**Hand-over note: buffet warmer, visit to a contract caterer**

The customer runs hotel breakfast and lunch buffets. They want a countertop bain-marie with one pot, for soup or sauce that arrives hot from the kitchen. Guests serve themselves, and lift the lid with bare hands. We expect to sell 4,000 a year.

What they asked for:

- At least 6 litres of food, held at any setting from 40 to 80 °C. Thick sauces must not catch on the bottom.
- The ladle stays in the pot with the lid on. Its flat handle is 30 mm wide and 10 mm thick.
- At most 300 mm wide, 320 mm front to back without the lead, and 360 mm high. Several stand in a row, and guests must see over them.
- At most 5.5 kg empty, since one person sets out a whole row.
- 230 V, at most 250 W, because up to ten share one circuit. The lead must come off for storage.
- There is no water supply or drain at the buffet. Staff fill the unit from a jug and empty it in the kitchen.
- The pot comes out for washing without tools. It must sit still when it is nearly empty.
- Staff forget the water. A unit that runs dry must make itself safe, and must not come back on by itself.
- Soup gets spilled on it, and it is wiped down, not hosed.

It has to pass IEC 60335-1 and 60335-2-50, and the rules for food contact. To meet the price they pay now, it must leave our works at about €80.

# The design

**What the buffet does to the warmer**

A pot filled to the brim is the worst load. With 7 litres of food, 0.75 litre of water and a 5.3 kg unit, pot included, the total is 13 kg, or 128 N. Each of four feet carries 32 N.

The other cases are an almost empty pot standing in water, a well that has boiled dry, and soup running over the top.

Food arrives hot, so the heater only replaces losses. The exposed lid and upper pot lose about 0.087 m² × 10 W/m²K × 60 K = 52 W. I allow as much again for the box and choose 200 W, which draws 0.87 A.

**Heat from below, with nothing through the well**

A heater directly under the pot is simplest, but a 110 mm plate puts 2 W/cm² into thin steel, and thick sauce catches there. An element in the water avoids that, but needs two sealed holes below the waterline and is awkward to wipe round. I put a flat mica heater under the dry side of a seamless well. Water and vapour carry the heat to the pot, which hangs 19 mm above the well's floor.

**Little water, so that the pot stays down**

A deep water jacket would heat evenly, but 50 mm of water up a 202 mm pot displaces 1.6 litres and would float the 0.94 kg pot. I keep the water shallow. Two ribs rolled into the well mark 15 and 21 mm, or 0.53 and 0.75 litre. At the upper mark the water rises about 10 mm up the seated pot and lifts with 0.3 kg. Expansion at 95 °C raises that to about 0.5 kg.

At the lower mark the water stands 4 mm short of the pot, and vapour bridges the gap. So little water can be tipped out over a side of the box, and I save the cost of a drain valve.

**A pot that sits on its shoulder**

The pot could hang by its rim in a well as tall as itself. That needs 60 mm more wall and well: about 101,000 mm² × 0.76 mm × 7.9 g/cm³ = 0.6 kg. Even without a guard ring, 5.3 − 0.2 + 0.6 = 5.7 kg would pass the limit. Instead, a 35° shoulder rests on the well's round bead and centres the pot. Above it, a wider band stands in the open and brings the capacity to 7.0 litres. The price is a hot band within reach, which needs a guard.

Pot and lid are 0.61 mm 304 stainless, and the well is 0.76 mm 304. The well's bead lies on the cover; a rib rolled out underneath locks it, and food-grade silicone seals it.

**A guard round the band, and handles through it**

A bare band could burn a guest who brushes against it. A hoop of 0.76 mm 304 stands about 6 mm clear of it and ends 3 mm below the lid. Four feet, spot-welded to the cover, hold it 8 mm up, so that spills run off and no finger fits under it.

A full pot weighs 7 + 0.94 = 7.9 kg, or 78 N, and its rim alone would give the fingers only a hot edge. Each of two handles carries 39 N. It is a 1.21 mm 304 strap, 16 mm high, spot-welded to the band, with a phenolic grip moulded round it. Each leg bends with about 20 N × 52 mm / 52 mm³ = 20 MPa, which is little against the 205 MPa or so at which 304 yields.

At the sides the width limit leaves only (300 − 234) / 2 = 33 mm for guard, fingers and grip. The handles therefore stand over the front left and rear right corners, with 29 mm for the fingers. Their legs drop into slots in the guard, which stays between fingers and band.

**Bringing the heat of a dry floor to the sensors**

Stainless steel carries heat sideways poorly. A 1.9 mm aluminium disc between floor and heater conducts about 20 times as well along its plane (138 × 1.9 against 16 × 0.76). It takes the floor's temperature to the thermostat bulb, 86 mm from the centre, and to a 128 °C bimetal cut-out at 66 mm. I estimate 107 °C at the cut-out with boiling water, still to be tested.

In a dry well I expect the thermostat to open first and then cycle at its setting. If it sticks, the cut-out opens, and its manual reset keeps the heater off. The reset button passes through the bottom plate.

The heater must stay flat on the disc as it expands. Screws alone have little give to follow it, so a spring under a bracket presses a holding plate against it. At 17.3 N/mm and 4 mm of compression it gives 69 N. If the bracket's bridge flexes like a simple beam, about 57 N remains.

**A square box from two bent halves**

A drawn box 219 mm deep needs large tools that 4,000 a year and €80 do not pay for. A single strip bent round all four sides brings its third wall against the press brake's ram. I use two halves of two walls each, laser-cut and bent from 0.76 mm 304, and spot-welded on 20 mm laps.

The cover is drawn in one piece with closed corners, so spills run off outside the walls. Its 17 mm skirt takes one screw on the left and one on the right. The housing's top flanges reach inward to just under the well's bead at mid-wall, and carry the cover there.

The air gap between well and wall is 16.8 mm at its narrowest plain part. Louvres in the bottom plate let air in and spills out. This plate, the holding plate and the bracket never touch food, so they are cheaper 430 stainless.

**Lid, ladle and controls**

The lid's turned-down lip surrounds the pot's rim with about 0.6 mm of play. Its notch is 37 mm wide and leaves 12 mm to the pot's neck for the ladle. The knob is phenolic, compression-moulded round a threaded insert and cored to slow the heat.

The glass-filled PBT dial is injection-moulded round a bought brass bush. It slides onto the thermostat's flatted shaft by hand and hides the fixing screws. A V-ring seals the shaft.

**What each process asks for**

Well and pot are drawn in three stages, which calls for generous floor radii; I use 12 mm outside. The pot's band is wider than its neck, so it is bulged after drawing, and its rim is curled last. The lid needs one press stroke and sloping walls. The bottom plate is turret-punched. The guard ring is laser-cut, its feet are bent, and it is rolled, butt-welded and deburred. The handles' straps are bent before their grips are compression-moulded round them. The rubber feet are compression-moulded, each with a steel sleeve that limits the squeeze.

**Bought parts**

I buy the heater, thermostat, cut-out, neon lamp, V-ring and a C14 inlet with a 2 A fuse and gasket, for a loose lead. Twelve identical M3 × 8 screws hold the bottom plate, feet, inlet and skirt.

**Order of assembly**

1. Weld nuts and earth stud to the housing halves, and spot-weld the halves together.
2. Fit mark, lamp, inlet, thermostat, V-ring and dial.
3. Weld the guard ring to the cover and the studs under the well, seal and lock the well in the cover, and turn both over.
4. Fit the spreader with its cut-out, then heater, holding plate, spring and bracket. On the free spring, 4 mm of each stud shows, enough to start the nuts.
5. Lower the cover onto the housing and drive the skirt screws.
6. From below, fit the earth lead, bulb and wiring, then the bottom plate with its feet.
7. Weld the handles to the pot, then add pot and lid.

**Check against the brief**

- Capacity, 6 litres: met, 7.0 to the brim.
- 40 to 80 °C: the thermostat covers 35 to 95 °C at its bulb; the food's temperature is to be tested.
- No catching: to be tested with thick sauce.
- Ladle: met narrowly, with the handle leaning outward past the pot's shoulder. The notch is 37 mm wide and leaves 11 mm of depth at the edges of a 30 mm handle, against 10 mm.
- Size: met, 286 mm over the pot's handles, 295 mm from the dial to the rear handle, 319 mm high, against 300, 320 and 360 mm.
- Mass, 5.5 kg: about 5.3 kg as drawn, without the lead; to be weighed with clips and low-water trip.
- Power and loose lead: met, 200 W against 250 W, and a C14 inlet.
- Filling and emptying without plumbing: met, by jug and by tipping.
- Pot out without tools: met; it only rests on the bead.
- Pot sits still: it does not float up to the upper mark, with 0.5 kg of lift against 0.94 kg; whether a ladle can rock it when nearly empty is to be tested. The margin for overfilling is thin: at about 0.8 litre of hot water the empty pot floats. Before release its floor must be raised or the pot held down; how far, or by what, is to be worked out.
- Safe when dry: to be tested.
- No restart when dry: missed while the thermostat works, since it opens first and switches the heater on again as it cools. Only the cut-out stays open until it is reset. A low-water sensor that needs no hole in the well must trip a latching relay that stays open until reset by hand; the sensor's type, place and cost are to be worked out.
- Spills: to be tested. The inlet has no hood and relies on its gasket and a sealed lead.
- Bare-handed lid, IEC standards and food contact: to be tested.
- €80: not costed; parts, tools and labour must be priced first. Two bent halves, 430 for the hidden plates, one common screw and no drain valve serve it.

One weak spot can hurt someone and must go. The leads and capillary are not clipped down; they need clips that hold them away from the heater and live tabs. The clips' type and places are to be worked out; the bottom plate cannot carry them, since it closes last.

The heat of the guard ring and of the handles is to be tested, and so are the handles' welds on the thin band under full load.

I accept one other: the housing laps need a welding jig. The dial stays open. It needs a thermostat with 320° of travel, where 270° is usual, so a supplier must confirm one or the dial's marks must be redrawn.

**Still loosely wired, and able to restart dry**

The model below has no wiring clips or low-water trip yet, and nothing keeps its empty pot down in an overfilled well. All three hold up its release. Together their remedies may add 5.5 − 5.3 = 0.2 kg, and with the guard ring and the handles they press on the €80.

design.py (build123d, millimetres) builds the pieces and their assembly, and ends with product, the parts list, where each made piece names the folder of its shop programs. Its other words: bodies: what moves as one, the first standing still; joins: how the copies of a body hold; joints: a tree, each at 0 in the pose drawn; holds_by: the pair that keeps a setting, or hand, or load; loose: taken away before the rest moves; flexible: thin and springy; springs: their two ends; cables: drawn only; order: each copy with the way it comes from, and how far; show: about six seconds of the product at work; set: formed after fitting; carries: the load of its use; yearly: how many are made in a year; spec: the ratings, loads, sizes and flows of such a product. Part 1 of 2:

FILE: design.py
from math import cos, radians, tan

from build123d import *


# Sheet
T, THIN, THICK = 0.76, 0.61, 1.21  # gauges of the box, well and guard, the pot and lid, the holding plate and the pot's handles
BEND_R, CORNER_R = 0.8, 1.6  # inside the flanges' bends, and the upright corners, which nest in the cover's
BEND, CORNER = BEND_R + T, CORNER_R + T
RELIEF = 0.5

# Box
WIDTH, WALL_H, SKIRT = 255, 219, 17
COVER_CORNER_R, COVER_EDGE_R = 3.5, 2.3
COVER_PLAY = 0.4  # at each side, taken up where the skirt screws draw skirt and wall together
WALL = WIDTH / 2 - T - COVER_PLAY  # centre to the outside of a wall
FOOT_D, FOOT_TIP_D, FOOT_H, FOOT_PITCH = 28, 25, 13, 192
FOOT_WEB, FOOT_RECESS_D, SLEEVE_D, SLEEVE_L = 3.7, 11, 6, 3  # the sleeve limits the squeeze of the web
PLATE_W, PLATE_T, PLATE_R, FLANGE, LAP = 250, 0.91, 5, 15, 20
PLATE_SCREW_X, PLATE_SCREW_PITCH = WALL - FLANGE / 2, 140
LOUVRE_L, LOUVRE_W, LOUVRE_H = 64, 8, 5
VENTS, VENT_PITCH, VENT_X = 5, 22, 55
CLEAR_M3, CLEAR_M4 = 3.8, 4.5
PILOT_D = 4.5  # for a DIN 929 M3 weld nut
BASE = FOOT_H + PLATE_T
TOP = BASE + WALL_H + T
SKIRT_SCREW_Z = TOP - 9

# Controls and mains
DIAL_X, LAMP_X, CONTROL_Z, MARK_RISE = 68, 17, 48, 28
DIAL_D, DIAL_H, DIAL_GAP, DIAL_WALL = 44, 25, 0.8, 2
DIAL_EDGE, GRIP_ROOT, GRIP_D, GRIP_TOP_D, FLUTES = 3.5, 7, 29, 26.5, 6
TICK_R, TICK_L, TICK_W, TICK_DEPTH = 16, 4, 0.8, 0.5
DIAL_FIRST, DIAL_SWEEP, DIAL_TICKS = 90, 320, 6  # degrees from off to 35 C and to 95 C
SHAFT_D, SHAFT_FLAT, SHAFT_SHOULDER, SHAFT_L, STAT_PITCH = 6, 4.6, 13, 23, 28  # standard thermostat shaft and M4 holes
BUSH_D, BUSH_L, BUSH_PLAY = 9, 11, 0.06  # its D bore slides on the shaft
LEAF_L, LEAF_W, LEAF_T, LEAF_BOW, LEAF_PINCH = 9, 3.5, 0.38, 0.6, 0.2  # the spring clip in the bush
LEAF_Z = (SHAFT_L - SHAFT_SHOULDER) / 2
LEAF_FLOOR = SHAFT_D / 2 - SHAFT_FLAT + LEAF_PINCH - LEAF_BOW - LEAF_T
STAT_DEPTH, SHAFT_HOLE_D, LAMP_HOLE_D, LAMP_DEPTH = 34, 7, 10.2, 26
MARK_D, MARK_PIN_D, MARK_HOLE_D = 5.5, 2.8, 3.2  # pin and hole
INLET_X, INLET_Z = 70, 42
INLET_CUT, INLET_PITCH, INLET_FLANGE, INLET_DEPTH = (27.5, 31.5), 36, 3, 23  # IEC 60320 C14 with fuse drawer, for a loose cord set
INLET_FACE, GASKET_T, GASKET_FITTED = (46, 38), 1, 0.8
TAB_W, TAB_T, TAB_L, TAB_PITCH = 6.3, 0.8, 8, 14  # 6.3 x 0.8 push-on tabs
STAT_TAB_DROP, SOCKET_RISE, INLET_PIN_DROP, LAMP_TAB_PITCH = 8, 5, 2, 6

# Well, pot and lid
WELL_R, WELL_DEPTH, FLOOR_R = 108, 166, 12  # depth under the cover and floor radius
BEAD_R = 3.5
OPENING_GAP = 0.35
OPENING_R = WELL_R + T + OPENING_GAP
RIB, RIB_R = 2, 1  # ribs rolled into the well's wall
FILL_MIN, FILL_MAX = 15, 21  # 0.53 and 0.75 litres: vapour heats the pot until water meets it at 0.68; the empty pot would float at 0.84, or 0.81 hot
WELL_Z = TOP - WELL_DEPTH
POT_R, POT_DEPTH, SHOULDER_FILLET = 101, 146, 5
BELLY_R, BELLY_FILLET, NECK_R, POT_RIM_R, SEAT_ANGLE = 117, 12, 111, 115, 35
CURL_R, CURL_ANGLE = 0.9, 200  # the rim is curled under, to leave no sharp edge
POT_Z = TOP - POT_DEPTH
LID_R, LID_FLOOR_R, LID_STEP_R, LID_CROWN_R, LID_SINK, RIM_ANGLE = 118.5, 92, 97.5, 110, 5, 25
LIP_R, LIP_ANGLE = 116.5, 70  # the edge of the lid turns down and locates it on the rim of the pot
LID_Z = TOP + 57
NOTCH_W, NOTCH_DEPTH = 37, 20
KNOB_D, KNOB_NECK_D, KNOB_CAP_D, KNOB_H, KNOB_RIM_Z = 48, 35, 42, 28, 22.5
INSERT_D, INSERT_L = 7, 10
GUARD_R, GUARD_H, GUARD_GAP, GUARD_FOOT, GUARD_FOOT_W = 122, 52, 8, 14, 16  # inside radius, and height over the cover
GUARD_SLOT, GUARD_SLOT_PLAY = 10, 3  # too narrow for a finger; play under the handles' legs
HANDLE_TURN, HANDLE_Z, HANDLE_H = 45, 36, 16  # over opposite corners of the box; height of its middle over the cover
HANDLE_LEG, HANDLE_REACH, HANDLE_FOOT, HANDLE_R = 42, 44, 14, 2  # centre to leg, band to grip
POT_GRIP = (12, 76, 21)

# Under the well
SPREADER_D, SPREADER_T, STUD_HOLE_D, EARTH_NOTCH = 188, 1.9, 7, 16  # its holes clear the weld studs' shoulders
SPREADER_Z = WELL_Z - SPREADER_T
HEATER_D, HEATER_T, BLOCK, BLOCK_Y = 110, 4, (26, 12, 8), 34
BRACKET_W, BRACKET_SPAN, BRACKET_FOOT, BRACKET_T, BRACKET_R = 30, 124, 22, 1.9, 2
STUD_PITCH, STUD_SLOT_L = 148, 7
EAR_L, EAR_W, GUIDE_PLAY = 8, 8, 0.4
CUP_R, CUP_H, CUP_FILLET = 10.6, 6, 1.6
SPRING_D, SPRING_WIRE, SPRING_COILS, SPRING_FREE, SPRING_FITTED = 18, 2.2, 3, 24, 20  # on the free spring the bracket already stands in its forks, and 4 mm of each stud shows
BRACKET_H = HEATER_T + THICK + T + SPRING_FITTED + T  # spreader to the inside of the bridge
PROTECTOR_Y, PROTECTOR_PITCH, PROTECTOR_H, EAR_T = 66, 24, 11.5, 0.8  # half-inch disc type, KSD301 with manual reset
BUTTON_D, BUTTON_L, BUTTON_SEAT, BUTTON_TRAVEL, BUTTON_HOLE_D = 4, 46, 3, 1, 8
BULB_D, BULB_L, BULB_Y = 6, 70, -86
CLIP_W, CLIP_T, CLIP_FOOT, CLIP_STUD = 20, 0.46, 28, 22  # foot and stud from the bulb's axis
CLIP_RAMP, CLIP_R, CLIP_TAIL, CLIP_PINCH = 70, 2, 1.5, 0.6
WELL_EARTH = (-45, 62)
STUD_L, STUD_FLANGE, CLINCH_D, CLINCH_L, LOCK_NUT_H = 12, 0.8, 3, 8, 3.7
WASHER_T, RING_T, RING_L = 0.8, 0.8, 16

STAINLESS, FERRITIC, SPRING_STRIP, ALUMINIUM = "stainless steel 304", "stainless steel 430", "stainless spring steel 301", "aluminium 5052-H32"
UP = (Align.CENTER, Align.CENTER, Align.MIN)
DOWN = (Align.CENTER, Align.CENTER, Align.MAX)


def section(points, radii, thickness):
    """Section of a formed sheet: one face runs through the points, the metal lies to its left."""
    with BuildLine(Plane.XY) as face:
        FilletPolyline(points, radius=radii)
    return Face(face.wire().offset_2d(thickness, side=Side.LEFT))


def turned(profile):
    with BuildPart() as body:
        with BuildSketch(Plane.XZ):
            add(profile)
        revolve()
    return body.part


def outline(points, radii=0):
    with BuildSketch(Plane.XY) as sketch:
        with BuildLine():
            FilletPolyline(points, radius=radii)
            Line(points[-1], points[0])
        make_face()
    return sketch.sketch


def wall_nuts():
    """Where each housing half carries a weld nut: two on its bottom flange, one behind the cover's skirt."""
    return [*(Pos(-PLATE_SCREW_X, s * PLATE_SCREW_PITCH / 2, T) for s in (-1, 1)), Pos(T - WALL, 0, SKIRT_SCREW_Z - BASE) * Rot(0, 90, 0)]


def folded_walls():
    """Two walls and a welding lap, with mitred flanges above and below."""
    # The box is two such halves, since a third wall would strike the brake's ram
    with BuildPart() as walls:
        with BuildSketch(Plane.XY.offset(BEND)):
            add(section([(-WALL, WALL - CORNER), (-WALL, -WALL), (WALL - T, -WALL), (WALL - T, LAP - WALL)], CORNER, T))
        extrude(amount=WALL_H - 2 * BEND)
        for turn, start, end in ((0, -WALL, WALL - T), (-90, -WALL, WALL)):
            start, end, mitre = start + CORNER + RELIEF, end - CORNER - RELIEF, FLANGE - BEND
            with BuildPart(mode=Mode.PRIVATE) as flanges:
                with BuildSketch(Plane.YZ):
                    add(section([(FLANGE - WALL, WALL_H), (-WALL, WALL_H), (-WALL, 0), (FLANGE - WALL, 0)], BEND, T))
                extrude(amount=WALL, both=True)
                with BuildSketch():
                    Polygon((start, -WALL), (end, -WALL), (end, BEND - WALL), (end - mitre, FLANGE - WALL), (start + mitre, FLANGE - WALL), (start, BEND - WALL), align=None)
                extrude(amount=WALL_H, mode=Mode.INTERSECT)
            add(flanges.part, rotation=(0, 0, turn))
        with Locations(*wall_nuts()):
            Hole(PILOT_D / 2, T)
    return walls.part


def control_holes():
    with BuildSketch() as holes:
        with Locations((DIAL_X, CONTROL_Z - BASE)):
            Circle(SHAFT_HOLE_D / 2)
            with GridLocations(STAT_PITCH, 0, 2, 1):
                Circle(CLEAR_M4 / 2)
            with Locations((0, MARK_RISE)):
                Circle(MARK_HOLE_D / 2)
        with Locations((LAMP_X, CONTROL_Z - BASE)):
            Circle(LAMP_HOLE_D / 2)
    return holes.sketch


def inlet_holes():
    with BuildSketch() as holes, Locations((-INLET_X, INLET_Z - BASE)):
        RectangleRounded(*INLET_CUT, 2)
        with GridLocations(INLET_PITCH, 0, 2, 1):
            Circle(PILOT_D / 2)
    return holes.sketch


def make_front_housing():
    with BuildPart() as half:
        add(folded_walls())
        extrude(Plane.XZ.offset(WALL) * control_holes(), -T, mode=Mode.SUBTRACT)
    return half.part


def make_rear_housing():
    with BuildPart() as half:
        add(folded_walls())
        extrude(Plane.XZ.offset(WALL) * inlet_holes(), -T, mode=Mode.SUBTRACT)
    return half.part


def cover_block(depth, inset=0):
    """Outside of the cover, or its inside at an inset of one thickness."""
    with BuildPart() as block:
        with BuildSketch(Plane.XY.offset(-depth)):
            RectangleRounded(WIDTH - 2 * inset, WIDTH - 2 * inset, COVER_CORNER_R - inset)
        extrude(amount=depth - inset)
        fillet(edges().group_by(Axis.Z)[-1], COVER_EDGE_R - inset)
    return block.part


def make_top_cover():
    """Drawn cap with closed corners, so that spills run off outside the walls."""
    with BuildPart() as cover:
        add(cover_block(SKIRT))
        add(cover_block(SKIRT, T), mode=Mode.SUBTRACT)
        Hole(OPENING_R, T)
        with Locations(Plane.YZ * Pos(0, SKIRT_SCREW_Z - TOP)):
            Hole(CLEAR_M3 / 2)
    return cover.part


def make_guard_ring():
    """Hoop round the pot's hot band, on four feet, so that spills run off under it; the pot's handles drop into its slots."""
    with BuildPart() as guard:
        add(turned(section([(GUARD_R, GUARD_H), (GUARD_R, 0), (GUARD_R + GUARD_FOOT, 0)], BEND, T)))
        with BuildSketch():
            Circle(1.5 * GUARD_R)
            Rectangle(4 * GUARD_R, GUARD_FOOT_W, mode=Mode.SUBTRACT)
            Rectangle(GUARD_FOOT_W, 4 * GUARD_R, mode=Mode.SUBTRACT)
        extrude(amount=GUARD_GAP, mode=Mode.SUBTRACT)
        with Locations((0, 0, HANDLE_Z - HANDLE_H / 2 - GUARD_SLOT_PLAY)), GridLocations(0, 2 * HANDLE_LEG + THICK, 1, 2):
            Box(3 * GUARD_R, GUARD_SLOT, GUARD_H, align=UP, mode=Mode.SUBTRACT)
    return guard.part


def make_bottom_plate():
    with BuildPart() as louvre:
        Wedge(LOUVRE_L, LOUVRE_H, LOUVRE_W, LOUVRE_H, LOUVRE_W, LOUVRE_L - LOUVRE_H, LOUVRE_W, rotation=(90, 0, 0), align=(Align.CENTER, Align.MIN, Align.CENTER))
    with BuildPart() as plate:
        with BuildSketch():
            RectangleRounded(PLATE_W, PLATE_W, PLATE_R)
        extrude(amount=PLATE_T)
        with GridLocations(2 * PLATE_SCREW_X, PLATE_SCREW_PITCH, 2, 2):
            Hole(CLEAR_M3 / 2)
        with GridLocations(FOOT_PITCH, FOOT_PITCH, 2, 2):
            Hole(PILOT_D / 2)
        with Locations((0, PROTECTOR_Y)):
            Hole(BUTTON_HOLE_D / 2)
        with GridLocations(2 * VENT_X, VENT_PITCH, 2, VENTS):
            add(Pos(0, 0, PLATE_T) * louvre.part)
            add(louvre.part, mode=Mode.SUBTRACT)
    return plate.part


def make_well():
    """Drawn cup; its rim is curled outward into the bead that carries the pot.
    Two inward ribs mark the least and the most water; an outward one, rolled after fitting, locks the cover under the bead."""
    wall, inner, outer = WELL_R + T, RIB_R, RIB_R + T
    points, radii = [(0, 0), (wall, 0)], [FLOOR_R]
    for z, out in ((T + FILL_MIN, -RIB), (T + FILL_MAX, -RIB), (WELL_DEPTH - T + OPENING_GAP - RIB, RIB)):
        points += [(wall, z - RIB), (wall + out, z), (wall, z + RIB)]
        radii += [inner, outer, inner] if out > 0 else [outer, inner, outer]
    with BuildPart() as well:
        with BuildSketch(Plane.XZ):
            with Locations((WELL_R + BEAD_R, WELL_DEPTH + BEAD_R)):
                Circle(BEAD_R)
                Circle(BEAD_R - T, mode=Mode.SUBTRACT)
                Rectangle(BEAD_R, BEAD_R, align=Align.MAX, mode=Mode.SUBTRACT)
            add(section([*points, (wall, WELL_DEPTH + BEAD_R)], radii, T))
        revolve()
    return well.part


def rim_z(r):
    """Height of the cone on which the lid lies."""
    return LID_Z + LID_SINK - (r - LID_CROWN_R) * tan(radians(RIM_ANGLE))


def seat_z(r):
    """Height of the pot's conical shoulder, which touches the well's bead."""
    return TOP + BEAD_R + BEAD_R / cos(radians(SEAT_ANGLE)) + (r - WELL_R - BEAD_R) * tan(radians(SEAT_ANGLE))


def make_pot():
    """Floor, body, shoulder, a band that narrows upward, and the curled rim under the lid."""
    under_rim = THIN / cos(radians(RIM_ANGLE))
    points = [(0, POT_Z), (POT_R, POT_Z), *((r, seat_z(r)) for r in (POT_R, BELLY_R)), *((r, rim_z(r) - under_rim) for r in (NECK_R, POT_RIM_R))]
    with BuildLine() as outside:
        wall = FilletPolyline([(r, z - POT_Z) for r, z in points], radius=[FLOOR_R, SHOULDER_FILLET, BELLY_FILLET, 1.5])
        JernArc(wall @ 1, wall % 1, CURL_R, -CURL_ANGLE)
    return turned(Face(outside.wire().offset_2d(THIN, side=Side.LEFT)))


def pot_band():
    """Foot of the band's outer cone above the floor of the pot, and the cone's height."""
    low = seat_z(BELLY_R) - POT_Z
    return low, rim_z(NECK_R) - THIN / cos(radians(RIM_ANGLE)) - POT_Z - low


def handle_plane():
    """Middle of a handle on the band: x points squarely out of the band, z runs up it."""
    low, rise = pot_band()
    taper, z = BELLY_R - NECK_R, POT_DEPTH + HANDLE_Z
    return Plane(origin=(BELLY_R - taper * (z - low) / rise, 0, z), x_dir=(rise, 0, taper), z_dir=(-taper, 0, rise))


def make_pot_handle():
    """Strap on edge, with two feet that are pressed to the band and spot-welded."""
    low, rise = pot_band()
    plane = handle_plane()
    r = plane.origin.X
    foot = [((r**2 - y**2) ** 0.5 - r + 0.2, y) for y in (HANDLE_LEG + HANDLE_FOOT, HANDLE_LEG)]
    points = [*foot, (HANDLE_REACH, HANDLE_LEG), (HANDLE_REACH, -HANDLE_LEG), *((x, -y) for x, y in reversed(foot))]
    with BuildPart() as handle:
        with BuildSketch(plane):
            add(section(points, [HANDLE_R + THICK, HANDLE_R, HANDLE_R, HANDLE_R + THICK], THICK))
        extrude(amount=HANDLE_H / 2, both=True)
        with Locations((0, 0, low)):
            Cone(BELLY_R, NECK_R, rise, align=UP, mode=Mode.SUBTRACT)
    return handle.part


def make_pot_grip():
    """Moulded round the strap between the handle's legs."""
    thick, length, height = POT_GRIP
    with BuildPart() as grip:
        with BuildSketch(Plane.XZ), Locations((HANDLE_REACH + THICK / 2, 0)):
            RectangleRounded(thick, height, 5)
        extrude(amount=length / 2, both=True)
        for end in (0, -1):
            fillet(edges().group_by(Axis.Y)[end], 1.5)
        with Locations((HANDLE_REACH + THICK / 2, 0, 0)):
            Box(THICK, length, HANDLE_H, mode=Mode.SUBTRACT)
    return handle_plane().location * grip.part


def lip_z(r):
    """Height of the lip's inner face above the floor of the lid."""
    return rim_z(LIP_R) - LID_Z - (r - LIP_R) * tan(radians(LIP_ANGLE))


def lid_section(edge_r=LID_R):
    return section([(0, 0), (LID_FLOOR_R, 0), (LID_STEP_R, LID_SINK), (LID_CROWN_R, LID_SINK), *((r, lip_z(r)) for r in (LIP_R, edge_r))], [4, 3, 6, 3], THIN)


def make_lid():
    with BuildPart() as lid:
        add(turned(lid_section()))
        with BuildSketch(Plane.XY.offset(lip_z(LID_R - THIN))):
            Circle(LID_R)
            with Locations((0, -LID_R)):
                RectangleRounded(NOTCH_W, 2 * NOTCH_DEPTH, 3, mode=Mode.SUBTRACT)
            fillet(vertices().sort_by(Axis.Y)[:2], 6)
        extrude(amount=2 * LID_SINK, mode=Mode.INTERSECT)
        Hole(CLEAR_M4 / 2)
    return lid.part


def make_lid_knob():
    neck, head, cap = KNOB_NECK_D / 2, KNOB_D / 2, KNOB_CAP_D / 2
    with BuildPart() as knob:
        with BuildSketch(Plane.XZ):
            with BuildLine():
                FilletPolyline((0, 0), (neck, 0), (neck + 0.4, 18), (cap + 0.6, KNOB_RIM_Z - 3), radius=[0, 4])
                ThreePointArc((cap + 0.6, KNOB_RIM_Z - 3), (head, KNOB_RIM_Z), (cap + 0.6, KNOB_RIM_Z + 3))
                Polyline((cap + 0.6, KNOB_RIM_Z + 3), (cap, KNOB_RIM_Z + 3), (cap - 0.1, KNOB_H - 2))
                TangentArc((0, KNOB_H), (cap - 0.1, KNOB_H - 2), tangent=(1, 0))
                Line((0, KNOB_H), (0, 0))
            make_face()
            add(outline([(7, 0), (7.6, 22), (neck - 4.6, 22), (neck - 4, 0)], 2), mode=Mode.SUBTRACT)  # cored out
        revolve()
        add(make_knob_insert(tapped=False), mode=Mode.SUBTRACT)
    return knob.part


def shaft_section(play=0):
    with BuildSketch() as shaft:
        Circle((SHAFT_D + play) / 2)
        with Locations((0, (SHAFT_D - play) / 2 - SHAFT_FLAT)):
            Rectangle(SHAFT_D, SHAFT_D, align=(Align.CENTER, Align.MAX), mode=Mode.SUBTRACT)
    return shaft.sketch


def make_dial():
    rim, grip, tip = DIAL_D / 2, GRIP_D / 2, GRIP_TOP_D / 2
    edge, root, hub, boss = DIAL_EDGE, GRIP_ROOT, SHAFT_SHOULDER - DIAL_GAP, BUSH_D / 2 + DIAL_WALL
    tick_floor = [(r, root - (r - grip) * (root - edge) / (rim - grip) - TICK_DEPTH) for r in (TICK_R, TICK_R + TICK_L)]
    with BuildPart() as dial:
        with BuildSketch(Plane.XZ):
            add(outline([(0, 0), (rim, 0), (rim - 0.1, edge), (grip, root), (tip, DIAL_H - 1), (tip / 2, DIAL_H), (0, DIAL_H)], [0, 1, 1, 1.5, 40]))
            room = [(0, 0), (rim - DIAL_WALL, 0), (rim - DIAL_WALL - 0.1, edge - 1.3), (grip - 2.5, root - 1.1), (tip - 2.3, DIAL_H - 2.4), (boss + 0.2, DIAL_H - 1.9), (boss, hub), (0, hub)]
            add(outline(room, [0, 1, 1.5, 1, 0.6, 0]), mode=Mode.SUBTRACT)
        revolve()
        add(Pos(0, 0, hub) * make_dial_bush(bored=False), mode=Mode.SUBTRACT)
        with PolarLocations(grip + 5, FLUTES, 90), Locations((0, 0, root)):
            Cone(5.5, 7.5, DIAL_H - root, align=UP, mode=Mode.SUBTRACT)
        step = (DIAL_SWEEP - DIAL_FIRST) / (DIAL_TICKS - 1)
        with BuildPart(mode=Mode.PRIVATE) as tick:
            with BuildSketch(Plane.YZ):
                Polygon(*tick_floor, (TICK_R + TICK_L, root), (TICK_R, root), align=None)
            extrude(amount=TICK_W / 2, both=True)
        for turn in (0, *(DIAL_FIRST + k * step for k in range(DIAL_TICKS))):
            add(tick.part, rotation=(0, 0, turn), mode=Mode.SUBTRACT)
    return dial.part


def make_zero_mark(staked=True):
    with BuildPart() as mark:
        Cylinder(MARK_D / 2, 1.4, align=UP)
        fillet(edges().sort_by(Axis.Z)[-1], 0.9)
        Cylinder(MARK_PIN_D / 2, T if staked else T + 2.5, align=DOWN)
        if staked:
            with Locations((0, 0, -T)):
                Cylinder(2.2, 1, align=DOWN)  # heat-staked head
    return mark.part

def make_foot():
    # The web is drawn free; its washer squeezes it by a fifth, down to the sleeve
    recess = FOOT_RECESS_D / 2
    points = [(SLEEVE_D / 2, FOOT_H), (SLEEVE_D / 2, FOOT_H - FOOT_WEB), (recess, FOOT_H - FOOT_WEB), (recess + 0.5, 0), (FOOT_TIP_D / 2, 0), (FOOT_D / 2, FOOT_H)]
    return turned(outline(points, [0, 0.5, 0.5, 1.5]))


def spreader_outline():
    """Disc between the well's floor and the heater; it carries the heater's temperature to the cut-out and the bulb."""
    with BuildSketch() as disc:
        Circle(SPREADER_D / 2)
        with Locations((WELL_EARTH[0], WELL_EARTH[1] - EARTH_NOTCH / 2)):
            RectangleRounded(EARTH_NOTCH, SPREADER_D, 5, align=(Align.CENTER, Align.MIN), mode=Mode.SUBTRACT)
        with Locations((-STUD_PITCH / 2, 0), (STUD_PITCH / 2, 0), (0, BULB_Y + CLIP_STUD)):
            Circle(STUD_HOLE_D / 2, mode=Mode.SUBTRACT)
    return disc.sketch


def make_heat_spreader():
    with BuildPart() as spreader:
        extrude(spreader_outline(), SPREADER_T)
        with Locations((0, PROTECTOR_Y)), GridLocations(PROTECTOR_PITCH, 0, 2, 1):
            Hole(CLINCH_D / 2)
    return spreader.part


def holding_plate_outline():
    """Disc with a fork at each side that slides on the bracket's leg."""
    with BuildSketch() as plate:
        Circle(HEATER_D / 2 + 1)
        RectangleRounded(BRACKET_SPAN + 2 * EAR_L, BRACKET_W + 2 * EAR_W, 2)
        with GridLocations(BRACKET_SPAN + 2 * (EAR_L - GUIDE_PLAY), 0, 2, 1):
            Rectangle(2 * EAR_L, BRACKET_W + 2 * GUIDE_PLAY, mode=Mode.SUBTRACT)
        with Locations((0, BLOCK_Y)):
            RectangleRounded(BLOCK[0] + 2 * GUIDE_PLAY, BLOCK[1] + 2 * GUIDE_PLAY, 1, mode=Mode.SUBTRACT)
    return plate.sketch


def make_holding_plate():
    with BuildPart() as plate:
        extrude(holding_plate_outline(), THICK)
    return plate.part


def make_bracket():
    leg, end = BRACKET_SPAN / 2, BRACKET_SPAN / 2 + BRACKET_FOOT
    points = [(-end, 0), (-leg, 0), (-leg, BRACKET_H), (leg, BRACKET_H), (leg, 0), (end, 0)]
    with BuildPart() as bracket:
        with BuildSketch(Plane.XZ):
            add(section(points, [BRACKET_R + BRACKET_T, BRACKET_R, BRACKET_R, BRACKET_R + BRACKET_T], BRACKET_T))
        extrude(amount=BRACKET_W / 2, both=True)
        with BuildSketch(), GridLocations(STUD_PITCH, 0, 2, 1):
            SlotOverall(STUD_SLOT_L, CLEAR_M4)
        extrude(amount=BRACKET_T, mode=Mode.SUBTRACT)
    return bracket.part


def make_spring_plate():
    return turned(section([(0, 0), (CUP_R + T, 0), (CUP_R + T, CUP_H)], CUP_FILLET + T, T))


def make_spring():
    # Three active coils with closed ends, drawn as their envelope at the fitted length
    with BuildPart() as spring:
        Cylinder(SPRING_D / 2, SPRING_FITTED, align=UP)
        Hole(SPRING_D / 2 - SPRING_WIRE)
    return spring.part


def clip_corners():
    """Heel, peak and tip of the clip's underside, about the bulb's axis."""
    r, ramp = BULB_D / 2, radians(CLIP_RAMP)
    peak = Vector(0, r - CLIP_PINCH + r / cos(ramp))
    return Vector(-peak.Y / tan(ramp), 0), peak, peak + Vector(r * tan(ramp) + CLIP_TAIL, 0).rotate(Axis.Z, -CLIP_RAMP)


def make_bulb_clip():
    """Leaf spring, drawn free: it presses the bulb to the spreader with about 12 N."""
    with BuildPart() as clip:
        with BuildSketch(Plane.XZ):
            add(section([(-CLIP_FOOT, 0), *clip_corners()], [CLIP_R + CLIP_T, BULB_D / 2], CLIP_T))
        extrude(amount=CLIP_W / 2, both=True)
        with Locations((-CLIP_STUD, 0)):
            Hole(CLEAR_M4 / 2)
    return clip.part


# They are drawn without their insides, threads, knurls and serrations
def make_thermostat():
    with BuildPart() as stat:
        Box(STAT_PITCH + 10, 16, 9, align=DOWN)
        with GridLocations(STAT_PITCH, 0, 2, 1):
            Hole(2, 9)
        with Locations((0, 0, -9)):
            Box(42, 34, STAT_DEPTH - 9, align=DOWN)
        Hole(SHAFT_D / 2 + 0.05, 12)
        with Locations((0, -STAT_TAB_DROP, -STAT_DEPTH)), GridLocations(TAB_PITCH, 0, 2, 1):
            Box(TAB_T, TAB_W, TAB_L, align=DOWN)
    return stat.part


def make_thermostat_shaft():
    with BuildPart() as shaft:
        with Locations((0, 0, SHAFT_SHOULDER)):
            Cylinder(SHAFT_D / 2, SHAFT_SHOULDER + T + 12, align=DOWN)
        extrude(shaft_section(), SHAFT_L)
        chamfer(faces().sort_by(Axis.Z)[-1].edges(), 0.5)
    return shaft.part

def make_thermostat_bulb():
    with BuildPart() as bulb:
        Cylinder(BULB_D / 2, BULB_L)
        chamfer(edges().filter_by(GeomType.CIRCLE), 2)
    return bulb.part


def make_heater():
    with BuildPart() as heater:
        Cylinder(HEATER_D / 2, HEATER_T, align=UP)
        with BuildSketch(Plane.XY.offset(HEATER_T)), Locations((0, BLOCK_Y)):
            RectangleRounded(*BLOCK[:2], 1)
        extrude(amount=BLOCK[2])
        with Locations((0, BLOCK_Y, HEATER_T + BLOCK[2])), GridLocations(TAB_PITCH, 0, 2, 1):
            Box(TAB_T, TAB_W, TAB_L, align=UP)
    return heater.part


def make_protector():
    """Cap and flange are one flat face, which the nuts clamp straight onto the spreader."""
    with BuildPart() as protector:
        with BuildSketch():
            Circle(9)
            SlotCenterToCenter(PROTECTOR_PITCH, 7)
            with GridLocations(PROTECTOR_PITCH, 0, 2, 1):
                Circle(CLEAR_M3 / 2, mode=Mode.SUBTRACT)
        extrude(amount=EAR_T)
        Cylinder(7.9, PROTECTOR_H, align=UP)
        with Locations((0, 0, PROTECTOR_H)):
            Hole(BUTTON_D / 2 + 0.1, BUTTON_SEAT + BUTTON_TRAVEL)
            with GridLocations(TAB_PITCH, 0, 2, 1):
                Box(TAB_T, TAB_W, TAB_L, align=UP)
    return protector.part


def make_reset_button():
    with BuildPart() as button:
        Cylinder(BUTTON_D / 2, BUTTON_L, align=UP)
        fillet(edges().sort_by(Axis.Z)[-1], 1)
    return button.part


def make_shaft_seal():
    """V-ring: it grips the shaft, and its lip, drawn 0.3 into the wall, runs on it round the hole."""
    r = SHAFT_D / 2
    return turned(outline([(r, 3), (r, 0.6), (r + 1.7, -0.3), (r + 2, 0.1), (r + 0.7, 1.2), (r + 2, 1.2), (r + 1.6, 3)]))


def inlet_flange():
    with BuildSketch() as flange:
        RectangleRounded(*INLET_FACE, 4)
        with GridLocations(INLET_PITCH, 0, 2, 1):
            Circle(1.7, mode=Mode.SUBTRACT)
    return flange.sketch


def make_inlet_gasket():
    # Drawn free; the screws squeeze it by a fifth
    with BuildPart() as gasket:
        with BuildSketch():
            add(inlet_flange())
            RectangleRounded(*INLET_CUT, 2, mode=Mode.SUBTRACT)
        extrude(amount=GASKET_T)
    return gasket.part


def make_lamp():
    with BuildPart() as lamp:
        Cylinder(6.3, 1.5, align=UP)
        Cylinder(4.3, 4, align=UP)
        fillet(edges().sort_by(Axis.Z)[-1], 2.3)
        Cylinder(5, LAMP_DEPTH, align=DOWN)
        with Locations((0, 0, -LAMP_DEPTH)), GridLocations(LAMP_TAB_PITCH, 0, 2, 1):
            Box(TAB_T, 4.8, TAB_L, align=DOWN)
    return lamp.part


def make_inlet():
    with BuildPart() as inlet:
        extrude(inlet_flange(), INLET_FLANGE)
        with BuildSketch():
            RectangleRounded(INLET_CUT[0] - 0.5, INLET_CUT[1] - 0.5, 2)
        extrude(amount=-INLET_DEPTH)
        with BuildSketch(Plane.XY.offset(INLET_FLANGE)), Locations((0, SOCKET_RISE)):
            Rectangle(24, 16)
            chamfer(vertices().group_by(Axis.Y)[-1], 4.5)
        extrude(amount=-17, mode=Mode.SUBTRACT)
        with Locations((0, -10, INLET_FLANGE)):
            Box(24, 9, 1, align=UP)  # fuse drawer
        with Locations((0, SOCKET_RISE)), Locations((-TAB_PITCH / 2, -INLET_PIN_DROP), (TAB_PITCH / 2, -INLET_PIN_DROP), (0, INLET_PIN_DROP)):
            Box(2, 4, 15, align=DOWN)
            with Locations((0, 0, -INLET_DEPTH)):
                Box(TAB_T, TAB_W, TAB_L, align=DOWN)
    return inlet.part


def pan_screw(d, length, head_d, head_h):
    with BuildPart() as screw:
        Cylinder(head_d / 2, head_h, align=UP)
        fillet(edges().sort_by(Axis.Z)[-1], head_h * 0.55)
        Cylinder(d / 2, length, align=DOWN)
        chamfer(edges().sort_by(Axis.Z)[0], 0.4)
        with Locations((0, 0, head_h)), PolarLocations(0, 2, angular_range=180):
            Box(d, 0.9, head_h / 2, align=DOWN, mode=Mode.SUBTRACT)
    return screw.part


def ring(bore, outside, height):
    with BuildPart() as washer:
        Cylinder(outside / 2, height, align=UP)
        Hole(bore / 2)
    return washer.part


def hex_nut(d, across, height):
    with BuildPart() as nut:
        with BuildSketch():
            RegularPolygon(across / 2, 6, major_radius=False)
            Circle(d / 2, mode=Mode.SUBTRACT)
        extrude(amount=height)
    return nut.part


def make_knob_insert(tapped=True):
    with BuildPart() as insert:
        Cylinder(INSERT_D / 2, INSERT_L, align=UP)
        add(Pos(0, 0, 4) * ring(INSERT_D - 1.4, INSERT_D, 2), mode=Mode.SUBTRACT)
        if tapped:
            Hole(2, INSERT_L - 1.5)
    return insert.part


def make_dial_bush(bored=True):
    with BuildPart() as bush:
        Cylinder(BUSH_D / 2, BUSH_L, align=UP)
        add(Pos(0, 0, 4) * ring(BUSH_D - 1, BUSH_D, 2), mode=Mode.SUBTRACT)
        if bored:  # the flat drives at both sides of the pocket that holds the spring clip
            extrude(shaft_section(BUSH_PLAY), BUSH_L - 0.5, mode=Mode.SUBTRACT)
            with Locations((0, LEAF_FLOOR, LEAF_Z)):
                Box(LEAF_W + 0.1, -LEAF_FLOOR, LEAF_L + 0.2, align=(Align.CENTER, Align.MIN, Align.CENTER), mode=Mode.SUBTRACT)
    return bush.part


def make_dial_clip():
    """Bowed leaf, drawn free: its ends are caught in the bush's pocket, and its crown presses the shaft's flat with about 35 N."""
    with BuildPart() as clip:
        with BuildSketch(Plane.YZ):
            with BuildLine():
                ends = [(LEAF_FLOOR, LEAF_Z + s * LEAF_L / 2) for s in (-1, 1)]
                back = ThreePointArc(ends[0], (LEAF_FLOOR + LEAF_BOW, LEAF_Z), ends[1])
                crown = ThreePointArc(*(back @ u + (LEAF_T, 0) for u in (0, 0.5, 1)))
                for u in (0, 1):
                    Line(back @ u, crown @ u)
            make_face()
        extrude(amount=LEAF_W / 2, both=True)
    return clip.part


def make_weld_stud():
    with BuildPart() as stud:
        Cylinder(5.5 / 2, STUD_FLANGE, align=UP)
        Cylinder(2, STUD_L, align=UP)
    return stud.part


def make_clinch_stud():
    with BuildPart() as stud:  # its flush head sinks into the sheet
        Cylinder(CLINCH_D / 2, CLINCH_L, align=UP)
    return stud.part


def make_weld_nut():
    with BuildPart() as nut:
        add(hex_nut(3, 7.5, 2.45), rotation=(0, 0, 90))
        add(Pos(0, 0, -0.55) * ring(3, PILOT_D - 0.1, 0.55))
    return nut.part


def make_ring_terminal():
    with BuildPart() as terminal:
        add(ring(4.3, 8, RING_T))
        with Locations((3, 0)):
            Box(RING_L - 3, 3.5, RING_T, align=(Align.MIN, Align.CENTER, Align.MIN))
        with Locations((RING_L, 0)):
            Box(7, 3.5, 3, align=(Align.MAX, Align.CENTER, Align.MIN))
    return terminal.part


def front(x, z, out=0):
    return Pos(x, -WALL - out, z) * Rot(90, 0, 0)


def rear(x, z, out=0):
    return Rot(0, 0, 180) * front(-x, z, out)


def under_well(x, y, down=0, turn=0):
    return Pos(x, y, WELL_Z - down) * Rot(0, 180, 0) * Rot(0, 0, turn)


def under_spreader(x, y, down=0, turn=0):
    return under_well(x, y, SPREADER_T + down, turn)


if __name__ == "__main__":
    m3_screw, m4_screw = pan_screw(3, 8, 5.6, 2.4), pan_screw(4, 6, 8, 3.1)
    foot_washer, sleeve, small_nut = ring(3.2, 9, WASHER_T), ring(3.2, SLEEVE_D, SLEEVE_L), hex_nut(3, 5.5, LOCK_NUT_H)
    stud, small_stud, weld_nut, flange_nut = make_weld_stud(), make_clinch_stud(), make_weld_nut(), hex_nut(4, 7, 4.5) + ring(4, 10, 1)
    foot, cup, terminal = make_foot(), make_spring_plate(), make_ring_terminal()
    pot_handle, pot_grip = make_pot_handle(), make_pot_grip()
    handles = [Pos(0, 0, POT_Z) * Rot(0, 0, turn) for turn in (HANDLE_TURN - 180, HANDLE_TURN)]  # front left, rear right
    flip, sides = Rot(180, 0, 0), (-1, 1)
    feet = GridLocations(FOOT_PITCH, FOOT_PITCH, 2, 2).locations
    earth = rear(0, INLET_Z, -T) * Rot(0, 180, 0)
    studs = [  # each weld stud, and the thickness that its nut clamps
        *[(under_well(s * STUD_PITCH / 2, 0), SPREADER_T + BRACKET_T) for s in sides],
        (under_well(0, BULB_Y + CLIP_STUD), SPREADER_T + CLIP_T),
        (under_well(*WELL_EARTH), STUD_FLANGE + RING_T),
        (earth, STUD_FLANGE + 2 * RING_T),
    ]
    ears = [under_well(s * PROTECTOR_PITCH / 2, PROTECTOR_Y) for s in sides]
    assembly = Compound(children=[
        Pos(0, 0, BASE) * make_front_housing(),  # Front housing-1
        Pos(0, 0, BASE) * Rot(0, 0, 180) * make_rear_housing(),  # Rear housing-1
        Pos(0, 0, TOP) * make_top_cover(),  # Top cover-1
        Pos(0, 0, TOP) * Rot(0, 0, HANDLE_TURN) * make_guard_ring(),  # Guard ring-1
        Pos(0, 0, FOOT_H) * make_bottom_plate(),  # Bottom plate-1
        Pos(0, 0, WELL_Z) * make_well(),  # Water well-1
        Pos(0, 0, POT_Z) * make_pot(),  # Pot-1
        *[place * pot_handle for place in handles],  # Pot handle
        *[place * pot_grip for place in handles],  # Pot grip
        Pos(0, 0, LID_Z) * make_lid(),  # Lid-1
        Pos(0, 0, LID_Z + THIN) * make_lid_knob(),  # Lid knob-1
        Pos(0, 0, LID_Z + THIN) * make_knob_insert(),  # Knob insert-1
        front(DIAL_X, CONTROL_Z, DIAL_GAP) * make_dial(),  # Dial-1
        front(DIAL_X, CONTROL_Z, SHAFT_SHOULDER) * make_dial_bush(),  # Dial bush-1
        front(DIAL_X, CONTROL_Z, SHAFT_SHOULDER) * make_dial_clip(),  # Dial clip-1
        front(DIAL_X, CONTROL_Z + MARK_RISE) * make_zero_mark(),  # Zero mark-1
        *[place * foot for place in feet],  # Foot
        Pos(0, 0, SPREADER_Z) * make_heat_spreader(),  # Heat spreader-1
        under_spreader(0, 0) * make_heater(),  # Heater-1
        under_spreader(0, 0, HEATER_T) * make_holding_plate(),  # Holding plate-1
        under_spreader(0, 0, HEATER_T + THICK) * cup,  # Spring plate-1
        under_spreader(0, 0, BRACKET_H) * flip * cup,  # Spring plate-2
        under_spreader(0, 0, HEATER_T + THICK + T) * make_spring(),  # Spring-1
        under_spreader(0, 0) * make_bracket(),  # Bracket-1
        under_spreader(0, PROTECTOR_Y) * make_protector(),  # Boil-dry protector-1
        under_spreader(0, PROTECTOR_Y, PROTECTOR_H - BUTTON_SEAT) * make_reset_button(),  # Reset button-1
        under_spreader(0, BULB_Y, 0, -90) * make_bulb_clip(),  # Bulb clip-1
        under_spreader(0, BULB_Y, BULB_D / 2) * Rot(0, 90, 0) * make_thermostat_bulb(),  # Thermostat bulb-1
        front(DIAL_X, CONTROL_Z, -T) * make_thermostat(),  # Thermostat-1
        front(DIAL_X, CONTROL_Z) * make_thermostat_shaft(),  # Thermostat shaft-1
        front(DIAL_X, CONTROL_Z) * make_shaft_seal(),  # Shaft seal-1
        front(LAMP_X, CONTROL_Z) * make_lamp(),  # Lamp-1
        front(LAMP_X, CONTROL_Z, -T) * flip * hex_nut(10, 16, 5),  # Lamp nut-1
        rear(INLET_X, INLET_Z, GASKET_FITTED) * make_inlet(),  # Mains inlet-1
        rear(INLET_X, INLET_Z) * make_inlet_gasket(),  # Inlet gasket-1
        under_well(*WELL_EARTH, STUD_FLANGE, 90) * terminal,  # Earth terminal-1
        earth * Pos(0, 0, STUD_FLANGE) * Rot(0, 0, 180) * terminal,  # Earth terminal-2
        earth * Pos(0, 0, STUD_FLANGE + RING_T) * terminal,  # Earth terminal-3
        *[place * stud for place, _ in studs],  # Weld stud
        *[place * Pos(0, 0, grip) * flange_nut for place, grip in studs],  # Nut
        *[place * small_stud for place in ears],  # Protector stud
        *[place * Pos(0, 0, SPREADER_T + EAR_T) * small_nut for place in ears],  # Protector nut
        *[Pos(0, 0, BASE) * Rot(0, 0, turn) * place * weld_nut for turn in (0, 180) for place in wall_nuts()],  # Weld nut
        *[rear(INLET_X + s * INLET_PITCH / 2, INLET_Z, -T) * flip * weld_nut for s in sides],  # Weld nut
        *[place * Pos(0, 0, BASE) * weld_nut for place in feet],  # Weld nut
        *[place * Pos(0, 0, FOOT_H - SLEEVE_L) * sleeve for place in feet],  # Foot sleeve
        *[place * Pos(0, 0, FOOT_H - SLEEVE_L) * flip * foot_washer for place in feet],  # Foot washer
        Pos(0, 0, LID_Z) * flip * ring(4.3, 9, WASHER_T),  # Washer-1
        Pos(0, 0, LID_Z - WASHER_T) * flip * m4_screw,  # Knob screw, thread lock-1
        *[front(DIAL_X + s * STAT_PITCH / 2, CONTROL_Z) * m4_screw for s in sides],  # Screw
        *[place * Pos(0, 0, FOOT_H) * flip * m3_screw for place in GridLocations(2 * PLATE_SCREW_X, PLATE_SCREW_PITCH, 2, 2)],  # Case screw
        *[Pos(s * WIDTH / 2, 0, SKIRT_SCREW_Z) * Rot(0, s * 90, 0) * m3_screw for s in sides],  # Case screw
        *[rear(INLET_X + s * INLET_PITCH / 2, INLET_Z, GASKET_FITTED + INLET_FLANGE) * m3_screw for s in sides],  # Case screw
        *[place * Pos(0, 0, FOOT_H - SLEEVE_L - WASHER_T) * flip * m3_screw for place in feet],  # Case screw
    ])


def lead(finish, *stations, d=2.4):
    return {"d": d, "finish": finish, "through": [["box", list(at), list(way)] for at, way in stations]}


def put(way, travel, *copies):
    return {"put": list(copies), "from": way, "travel": travel}


def named(piece, first, last):
    return [f"{piece}-{k}" for k in range(first, last + 1)]


LEFT, RIGHT, FORE, AFT, BELOW, ABOVE = (-1, 0, 0), (1, 0, 0), (0, -1, 0), (0, 1, 0), (0, 0, -1), (0, 0, 1)
inlet_y, stat_y = WALL + GASKET_FITTED - INLET_DEPTH - TAB_L, T + STAT_DEPTH - WALL
neutral, live = [(INLET_X + s * TAB_PITCH / 2, inlet_y, INLET_Z + SOCKET_RISE - INLET_PIN_DROP) for s in (-1, 1)]
stat_out, stat_in = [(DIAL_X + s * TAB_PITCH / 2, stat_y + TAB_L, CONTROL_Z - STAT_TAB_DROP) for s in (-1, 1)]
cutout_out, cutout_in = [(s * TAB_PITCH / 2, PROTECTOR_Y, SPREADER_Z - PROTECTOR_H - TAB_L) for s in (-1, 1)]
heater_in, heater_out = [(s * TAB_PITCH / 2, BLOCK_Y, SPREADER_Z - HEATER_T - BLOCK[2] - TAB_L) for s in (-1, 1)]
lamp_in, lamp_out = [(LAMP_X + s * LAMP_TAB_PITCH / 2, LAMP_DEPTH + TAB_L - WALL, CONTROL_Z) for s in (-1, 1)]

THERMOSTAT = "capillary thermostat 35 to 95 C, 230 V 16 A, with off position"
BUSH = "knurled push-on knob bush with spring clip, for a 6 x 4.6 D shaft"
PROTECTOR = "bimetal thermal cut-out 128 C, 250 V 10 A, manual reset, with fixed flange and long insulating button"
product = {
    "name": "Bain-marie food warmer",
    "yearly": 4000,
    "pieces": {
        "Front housing": {"folder": "front_housing", "material": STAINLESS, "finish": "brushed stainless steel"},
        "Rear housing": {"folder": "rear_housing", "material": STAINLESS, "finish": "brushed stainless steel"},
        "Top cover": {"folder": "top_cover", "material": STAINLESS, "finish": "brushed stainless steel"},
        "Bottom plate": {"folder": "bottom_plate", "material": FERRITIC, "finish": "stainless steel"},
        "Water well": {"folder": "well", "material": STAINLESS, "finish": "stainless steel", "set": True},
        "Guard ring": {"folder": "guard_ring", "material": STAINLESS, "finish": "brushed stainless steel"},
        "Pot": {"folder": "pot", "material": STAINLESS, "finish": "polished stainless steel"},
        "Pot handle": {"folder": "pot_handle", "material": STAINLESS, "finish": "polished stainless steel"},
        "Pot grip": {"folder": "pot_grip", "material": "bakelite", "finish": "black plastic"},
        "Lid": {"folder": "lid", "material": STAINLESS, "finish": "polished stainless steel"},
        "Lid knob": {"folder": "lid_knob", "material": "bakelite", "finish": "black plastic"},
        "Dial": {"folder": "dial", "material": "PBT-GF30", "finish": "black plastic"},
        "Zero mark": {"folder": "zero_mark", "material": "PC", "finish": "#a01828 plastic", "set": True},
        "Foot": {"folder": "foot", "material": "rubber EPDM", "finish": "black rubber"},
        "Heat spreader": {"folder": "heat_spreader", "material": ALUMINIUM, "finish": "aluminium"},  # heat-conducting paste on both faces
        "Holding plate": {"folder": "holding_plate", "material": FERRITIC, "finish": "stainless steel"},
        "Spring plate": {"folder": "spring_plate", "material": FERRITIC, "finish": "stainless steel"},
        "Spring": {"folder": "spring", "material": STAINLESS, "finish": "stainless steel"},  # wire drawn to spring temper
        "Bracket": {"folder": "bracket", "material": FERRITIC, "finish": "stainless steel"},
        "Bulb clip": {"folder": "bulb_clip", "material": SPRING_STRIP, "finish": "stainless steel", "flexible": True},
        "Heater": {"bought": "mica heating plate 230 V 200 W, 110 across", "material": FERRITIC, "finish": "steel", "grams": 130},
        "Boil-dry protector": {"bought": PROTECTOR, "material": "ceramic", "finish": "white plastic", "grams": 8},  # white ceramic with a metal cap, bedded in paste
        "Reset button": {"bought": PROTECTOR, "material": "PBT-GF30 V0", "finish": "red plastic", "grams": 1},

        "Thermostat": {"bought": THERMOSTAT, "material": "steel", "finish": "zinc steel", "grams": 60,
                       "threads": [{"male": False, "d": 4, "pitch": 0.7, "from": [s * STAT_PITCH / 2, 0, 0], "to": [s * STAT_PITCH / 2, 0, -9]} for s in (-1, 1)]},
        "Thermostat shaft": {"bought": THERMOSTAT, "material": "steel", "finish": "zinc steel", "grams": 7},
        "Shaft seal": {"bought": "V-ring seal VA-6 for a 6 mm shaft", "material": "rubber NBR", "finish": "black rubber", "grams": 0.2},
        "Thermostat bulb": {"bought": "sensing bulb 6 x 70 on the thermostat's capillary", "material": "copper", "finish": "copper", "grams": 10},  # sold as one with the thermostat
        "Lamp": {"bought": "green neon indicator lamp 230 V 0.5 W with resistor, M10", "material": "PC", "finish": "#0c8a62 plastic", "grams": 4,
                 "threads": [{"male": True, "d": 10, "pitch": 1, "from": [0, 0, 0], "to": [0, 0, -LAMP_DEPTH]}]},
        "Mains inlet": {"bought": "IEC 60320 C14 mains inlet 250 V 10 A, flanged, with sealed drawer and T2A fuse, IP54 with its cord set", "material": "PA6-GF30 V0", "finish": "black plastic", "grams": 18},
        "Inlet gasket": {"bought": "flat panel gasket 46 x 38 x 1 for a flanged C14 inlet", "material": "silicone", "finish": "black rubber", "grams": 1},
        "Earth terminal": {"bought": "crimp ring terminal M4", "material": "brass", "finish": "tin", "grams": 1},
        "Knob insert": {"bought": "knurled blind moulding insert M4 x 10", "material": "brass", "finish": "brass", "grams": 2,
                        "threads": [{"male": False, "d": 4, "pitch": 0.7, "from": [0, 0, 0], "to": [0, 0, INSERT_L - 1.5]}]},
        "Weld stud": {"bought": "capacitor-discharge weld stud ISO 13918 PT M4 x 12, A2", "material": STAINLESS, "finish": "stainless steel", "grams": 1,
                      "threads": [{"male": True, "d": 4, "pitch": 0.7, "from": [0, 0, STUD_FLANGE], "to": [0, 0, STUD_L]}]},
        "Nut": {"bought": "serrated flange lock nut DIN 6923 M4, A2", "material": STAINLESS, "finish": "stainless steel", "grams": 1,
                "threads": [{"male": False, "d": 4, "pitch": 0.7, "from": [0, 0, 0], "to": [0, 0, 4.5]}]},
        "Lamp nut": {"bought": "thin nut ISO 8675 M10 x 1", "material": "steel", "finish": "zinc steel", "grams": 5,
                     "threads": [{"male": False, "d": 10, "pitch": 1, "from": [0, 0, 0], "to": [0, 0, 5]}]},
        "Protector stud": {"bought": "STUD M3x8", "material": STAINLESS, "finish": "stainless steel"},  # self-clinching
        "Protector nut": {"bought": "all-metal lock nut DIN 980 M3, A2", "material": STAINLESS, "finish": "stainless steel", "grams": 0.5,
                          "threads": [{"male": False, "d": 3, "pitch": 0.5, "from": [0, 0, 0], "to": [0, 0, LOCK_NUT_H]}]},
        "Weld nut": {"bought": "projection weld nut DIN 929 M3, A2", "material": STAINLESS, "finish": "stainless steel", "grams": 0.8,
                     "threads": [{"male": False, "d": 3, "pitch": 0.5, "from": [0, 0, -0.55], "to": [0, 0, 2.45]}]},
        "Dial bush": {"bought": BUSH, "material": "brass", "finish": "brass", "grams": 3},
        "Dial clip": {"bought": BUSH, "material": SPRING_STRIP, "finish": "stainless steel", "grams": 0.1, "flexible": True},
        "Foot sleeve": {"bought": "spacer sleeve 3.2 x 6 x 3, A2", "material": STAINLESS, "finish": "stainless steel", "grams": 0.5},
        "Foot washer": {"bought": "large washer ISO 7093 M3, A2", "material": STAINLESS, "finish": "stainless steel", "grams": 0.4},
        "Washer": {"bought": "ISO7089 M4", "material": STAINLESS, "finish": "stainless steel"},
        "Screw": {"bought": "ISO7045 M4x6", "material": STAINLESS, "finish": "stainless steel"},
        "Knob screw, thread lock": {"bought": "ISO7045 M4x6", "material": STAINLESS, "finish": "stainless steel"},  # food-grade locking patch
        "Case screw": {"bought": "ISO7045 M3x8", "material": STAINLESS, "finish": "stainless steel"},
    },
    "bodies": {"box": [], "dial": ["Dial-1", "Dial bush-1", "Dial clip-1", "Thermostat shaft-1", "Shaft seal-1"], "reset": ["Reset button-1"], "pot": ["Pot-1", *named("Pot handle", 1, 2), *named("Pot grip", 1, 2)], "lid": ["Lid-1", "Lid knob-1", "Knob insert-1", "Washer-1", "Knob screw, thread lock-1"]},
    "joins": [
        ["Front housing-1", "Rear housing-1", "weld"],  # spot welds on both laps
        ["Water well-1", "Top cover-1", "stake"],  # the cover is caught between the bead and the rib rolled under it
        ["Water well-1", "Top cover-1", "glue"],  # food-grade silicone fills the bead and the gap under it, and keeps spills out
        *[[stud, "Water well-1", "weld"] for stud in named("Weld stud", 1, 4)],
        *[[stud, "Heat spreader-1", "press"] for stud in named("Protector stud", 1, 2)],
        ["Weld stud-5", "Rear housing-1", "weld"],
        ["Spring plate-1", "Holding plate-1", "weld"],  # spot weld
        ["Spring plate-2", "Bracket-1", "weld"],  # spot weld
        *[[nut, "Front housing-1", "weld"] for nut in named("Weld nut", 1, 3)],
        *[[nut, "Rear housing-1", "weld"] for nut in named("Weld nut", 4, 8)],
        *[[nut, "Bottom plate-1", "weld"] for nut in named("Weld nut", 9, 12)],
        ["Zero mark-1", "Front housing-1", "stake"],
        ["Dial-1", "Dial bush-1", "overmould"],
        ["Dial bush-1", "Thermostat shaft-1", "clamp"],  # the shaft is gripped between the bore and its spring clip; the dial slides on by hand, with 14 to 21 N
        ["Shaft seal-1", "Thermostat shaft-1", "press"],  # stretched over the shaft
        ["Bulb clip-1", "Thermostat bulb-1", "clamp"],  # the leaf is one jaw and the spreader the other, with heat-conducting paste
        ["Lid knob-1", "Knob insert-1", "overmould"],
        ["Guard ring-1", "Top cover-1", "weld"],  # a spot weld in each foot
        *[[handle, "Pot-1", "weld"] for handle in named("Pot handle", 1, 2)],  # two spot welds in each foot
        *[[f"Pot grip-{k}", f"Pot handle-{k}", "overmould"] for k in (1, 2)],
    ],

    "joints": [
        # The dial's friction and both its stops lie inside the thermostat
        {"name": "dial", "type": "hinge", "on": "box", "moves": "dial", "at": [DIAL_X, -WALL, CONTROL_Z], "axis": AFT, "range": [0, DIAL_SWEEP], "holds_by": ["Thermostat shaft-1", "Thermostat-1"]},
        # The cut-out stays open until its button, under the base, is pressed; its spring and stops lie inside it
        {"name": "reset", "type": "slide", "on": "box", "moves": "reset", "at": [0, PROTECTOR_Y, FOOT_H], "axis": ABOVE, "range": [0, BUTTON_TRAVEL], "holds_by": ["Reset button-1", "Boil-dry protector-1"]},
        # Pot and lid lift right off, and the lid is free to turn; the slides are only their way out
        {"name": "pot", "type": "slide", "on": "box", "moves": "pot", "at": [0, 0, TOP], "axis": ABOVE, "range": [0, POT_DEPTH + 30], "loose": True},
        {"name": "lid", "type": "slide", "on": "pot", "moves": "lid", "at": [0, 0, LID_Z], "axis": ABOVE, "range": [0, 80], "loose": True},
    ],
    # The spring bears between bracket and holding plate, which moves only as the heater expands and so counts with the box
    "springs": [{"copy": "Spring-1", "from": ["box", [0, 0, SPREADER_Z - BRACKET_H + T + SPRING_FITTED]], "to": ["box", [0, 0, SPREADER_Z - BRACKET_H + T]]}],
    "cables": [  # silicone leads, 0.75 mm2
        # Their insulated push-on ends are not drawn, nor the piggyback ones by which the lamp shares the heater's tabs
        lead("brown rubber", (live, FORE), ((88, 0, 30), FORE), (stat_in, FORE)),
        lead("brown rubber", (stat_out, AFT), ((42, 0, 26), AFT), ((22, 60, 26), LEFT), (cutout_in, ABOVE)),
        lead("brown rubber", (cutout_out, BELOW), ((-7, 50, 32), FORE), (heater_in, ABOVE)),
        lead("blue rubber", (heater_out, BELOW), ((35, 50, 35), (1, 1, 0)), (neutral, AFT)),
        lead("brown rubber", (lamp_in, AFT), ((-7, 5, 28), AFT), (heater_in, ABOVE)),
        lead("blue rubber", (lamp_out, AFT), ((7, 5, 28), AFT), (heater_out, ABOVE)),
        lead("green-yellow rubber", ((INLET_X, inlet_y, INLET_Z + SOCKET_RISE + INLET_PIN_DROP), FORE), ((52, 84, 54), LEFT), ((RING_L, WALL - T - RING_T - 2.3, INLET_Z), LEFT)),
        lead("green-yellow rubber", ((-RING_L, WALL - T - 2.3, INLET_Z), LEFT), ((-55, 112, 30), LEFT), ((-68, 100, 44), ABOVE), ((-50, 94, 62), (1, -1, 1)), ((WELL_EARTH[0], WELL_EARTH[1] + RING_L, WELL_Z - 2.3), FORE)),
        # The capillary is a liquid-filled tube and carries no current; its spare length lies coiled
        lead("copper", ((DIAL_X + 10, stat_y, CONTROL_Z + 9), AFT), ((68, -52, 57), LEFT), ((56, -70, 60), FORE), ((BULB_L / 2, BULB_Y, SPREADER_Z - BULB_D / 2), LEFT), d=1.2),
    ],
    "order": [
        {"put": ["Front housing-1"]},
        put(ABOVE, 20, *named("Weld nut", 1, 2)),
        put(RIGHT, 20, "Weld nut-3"),
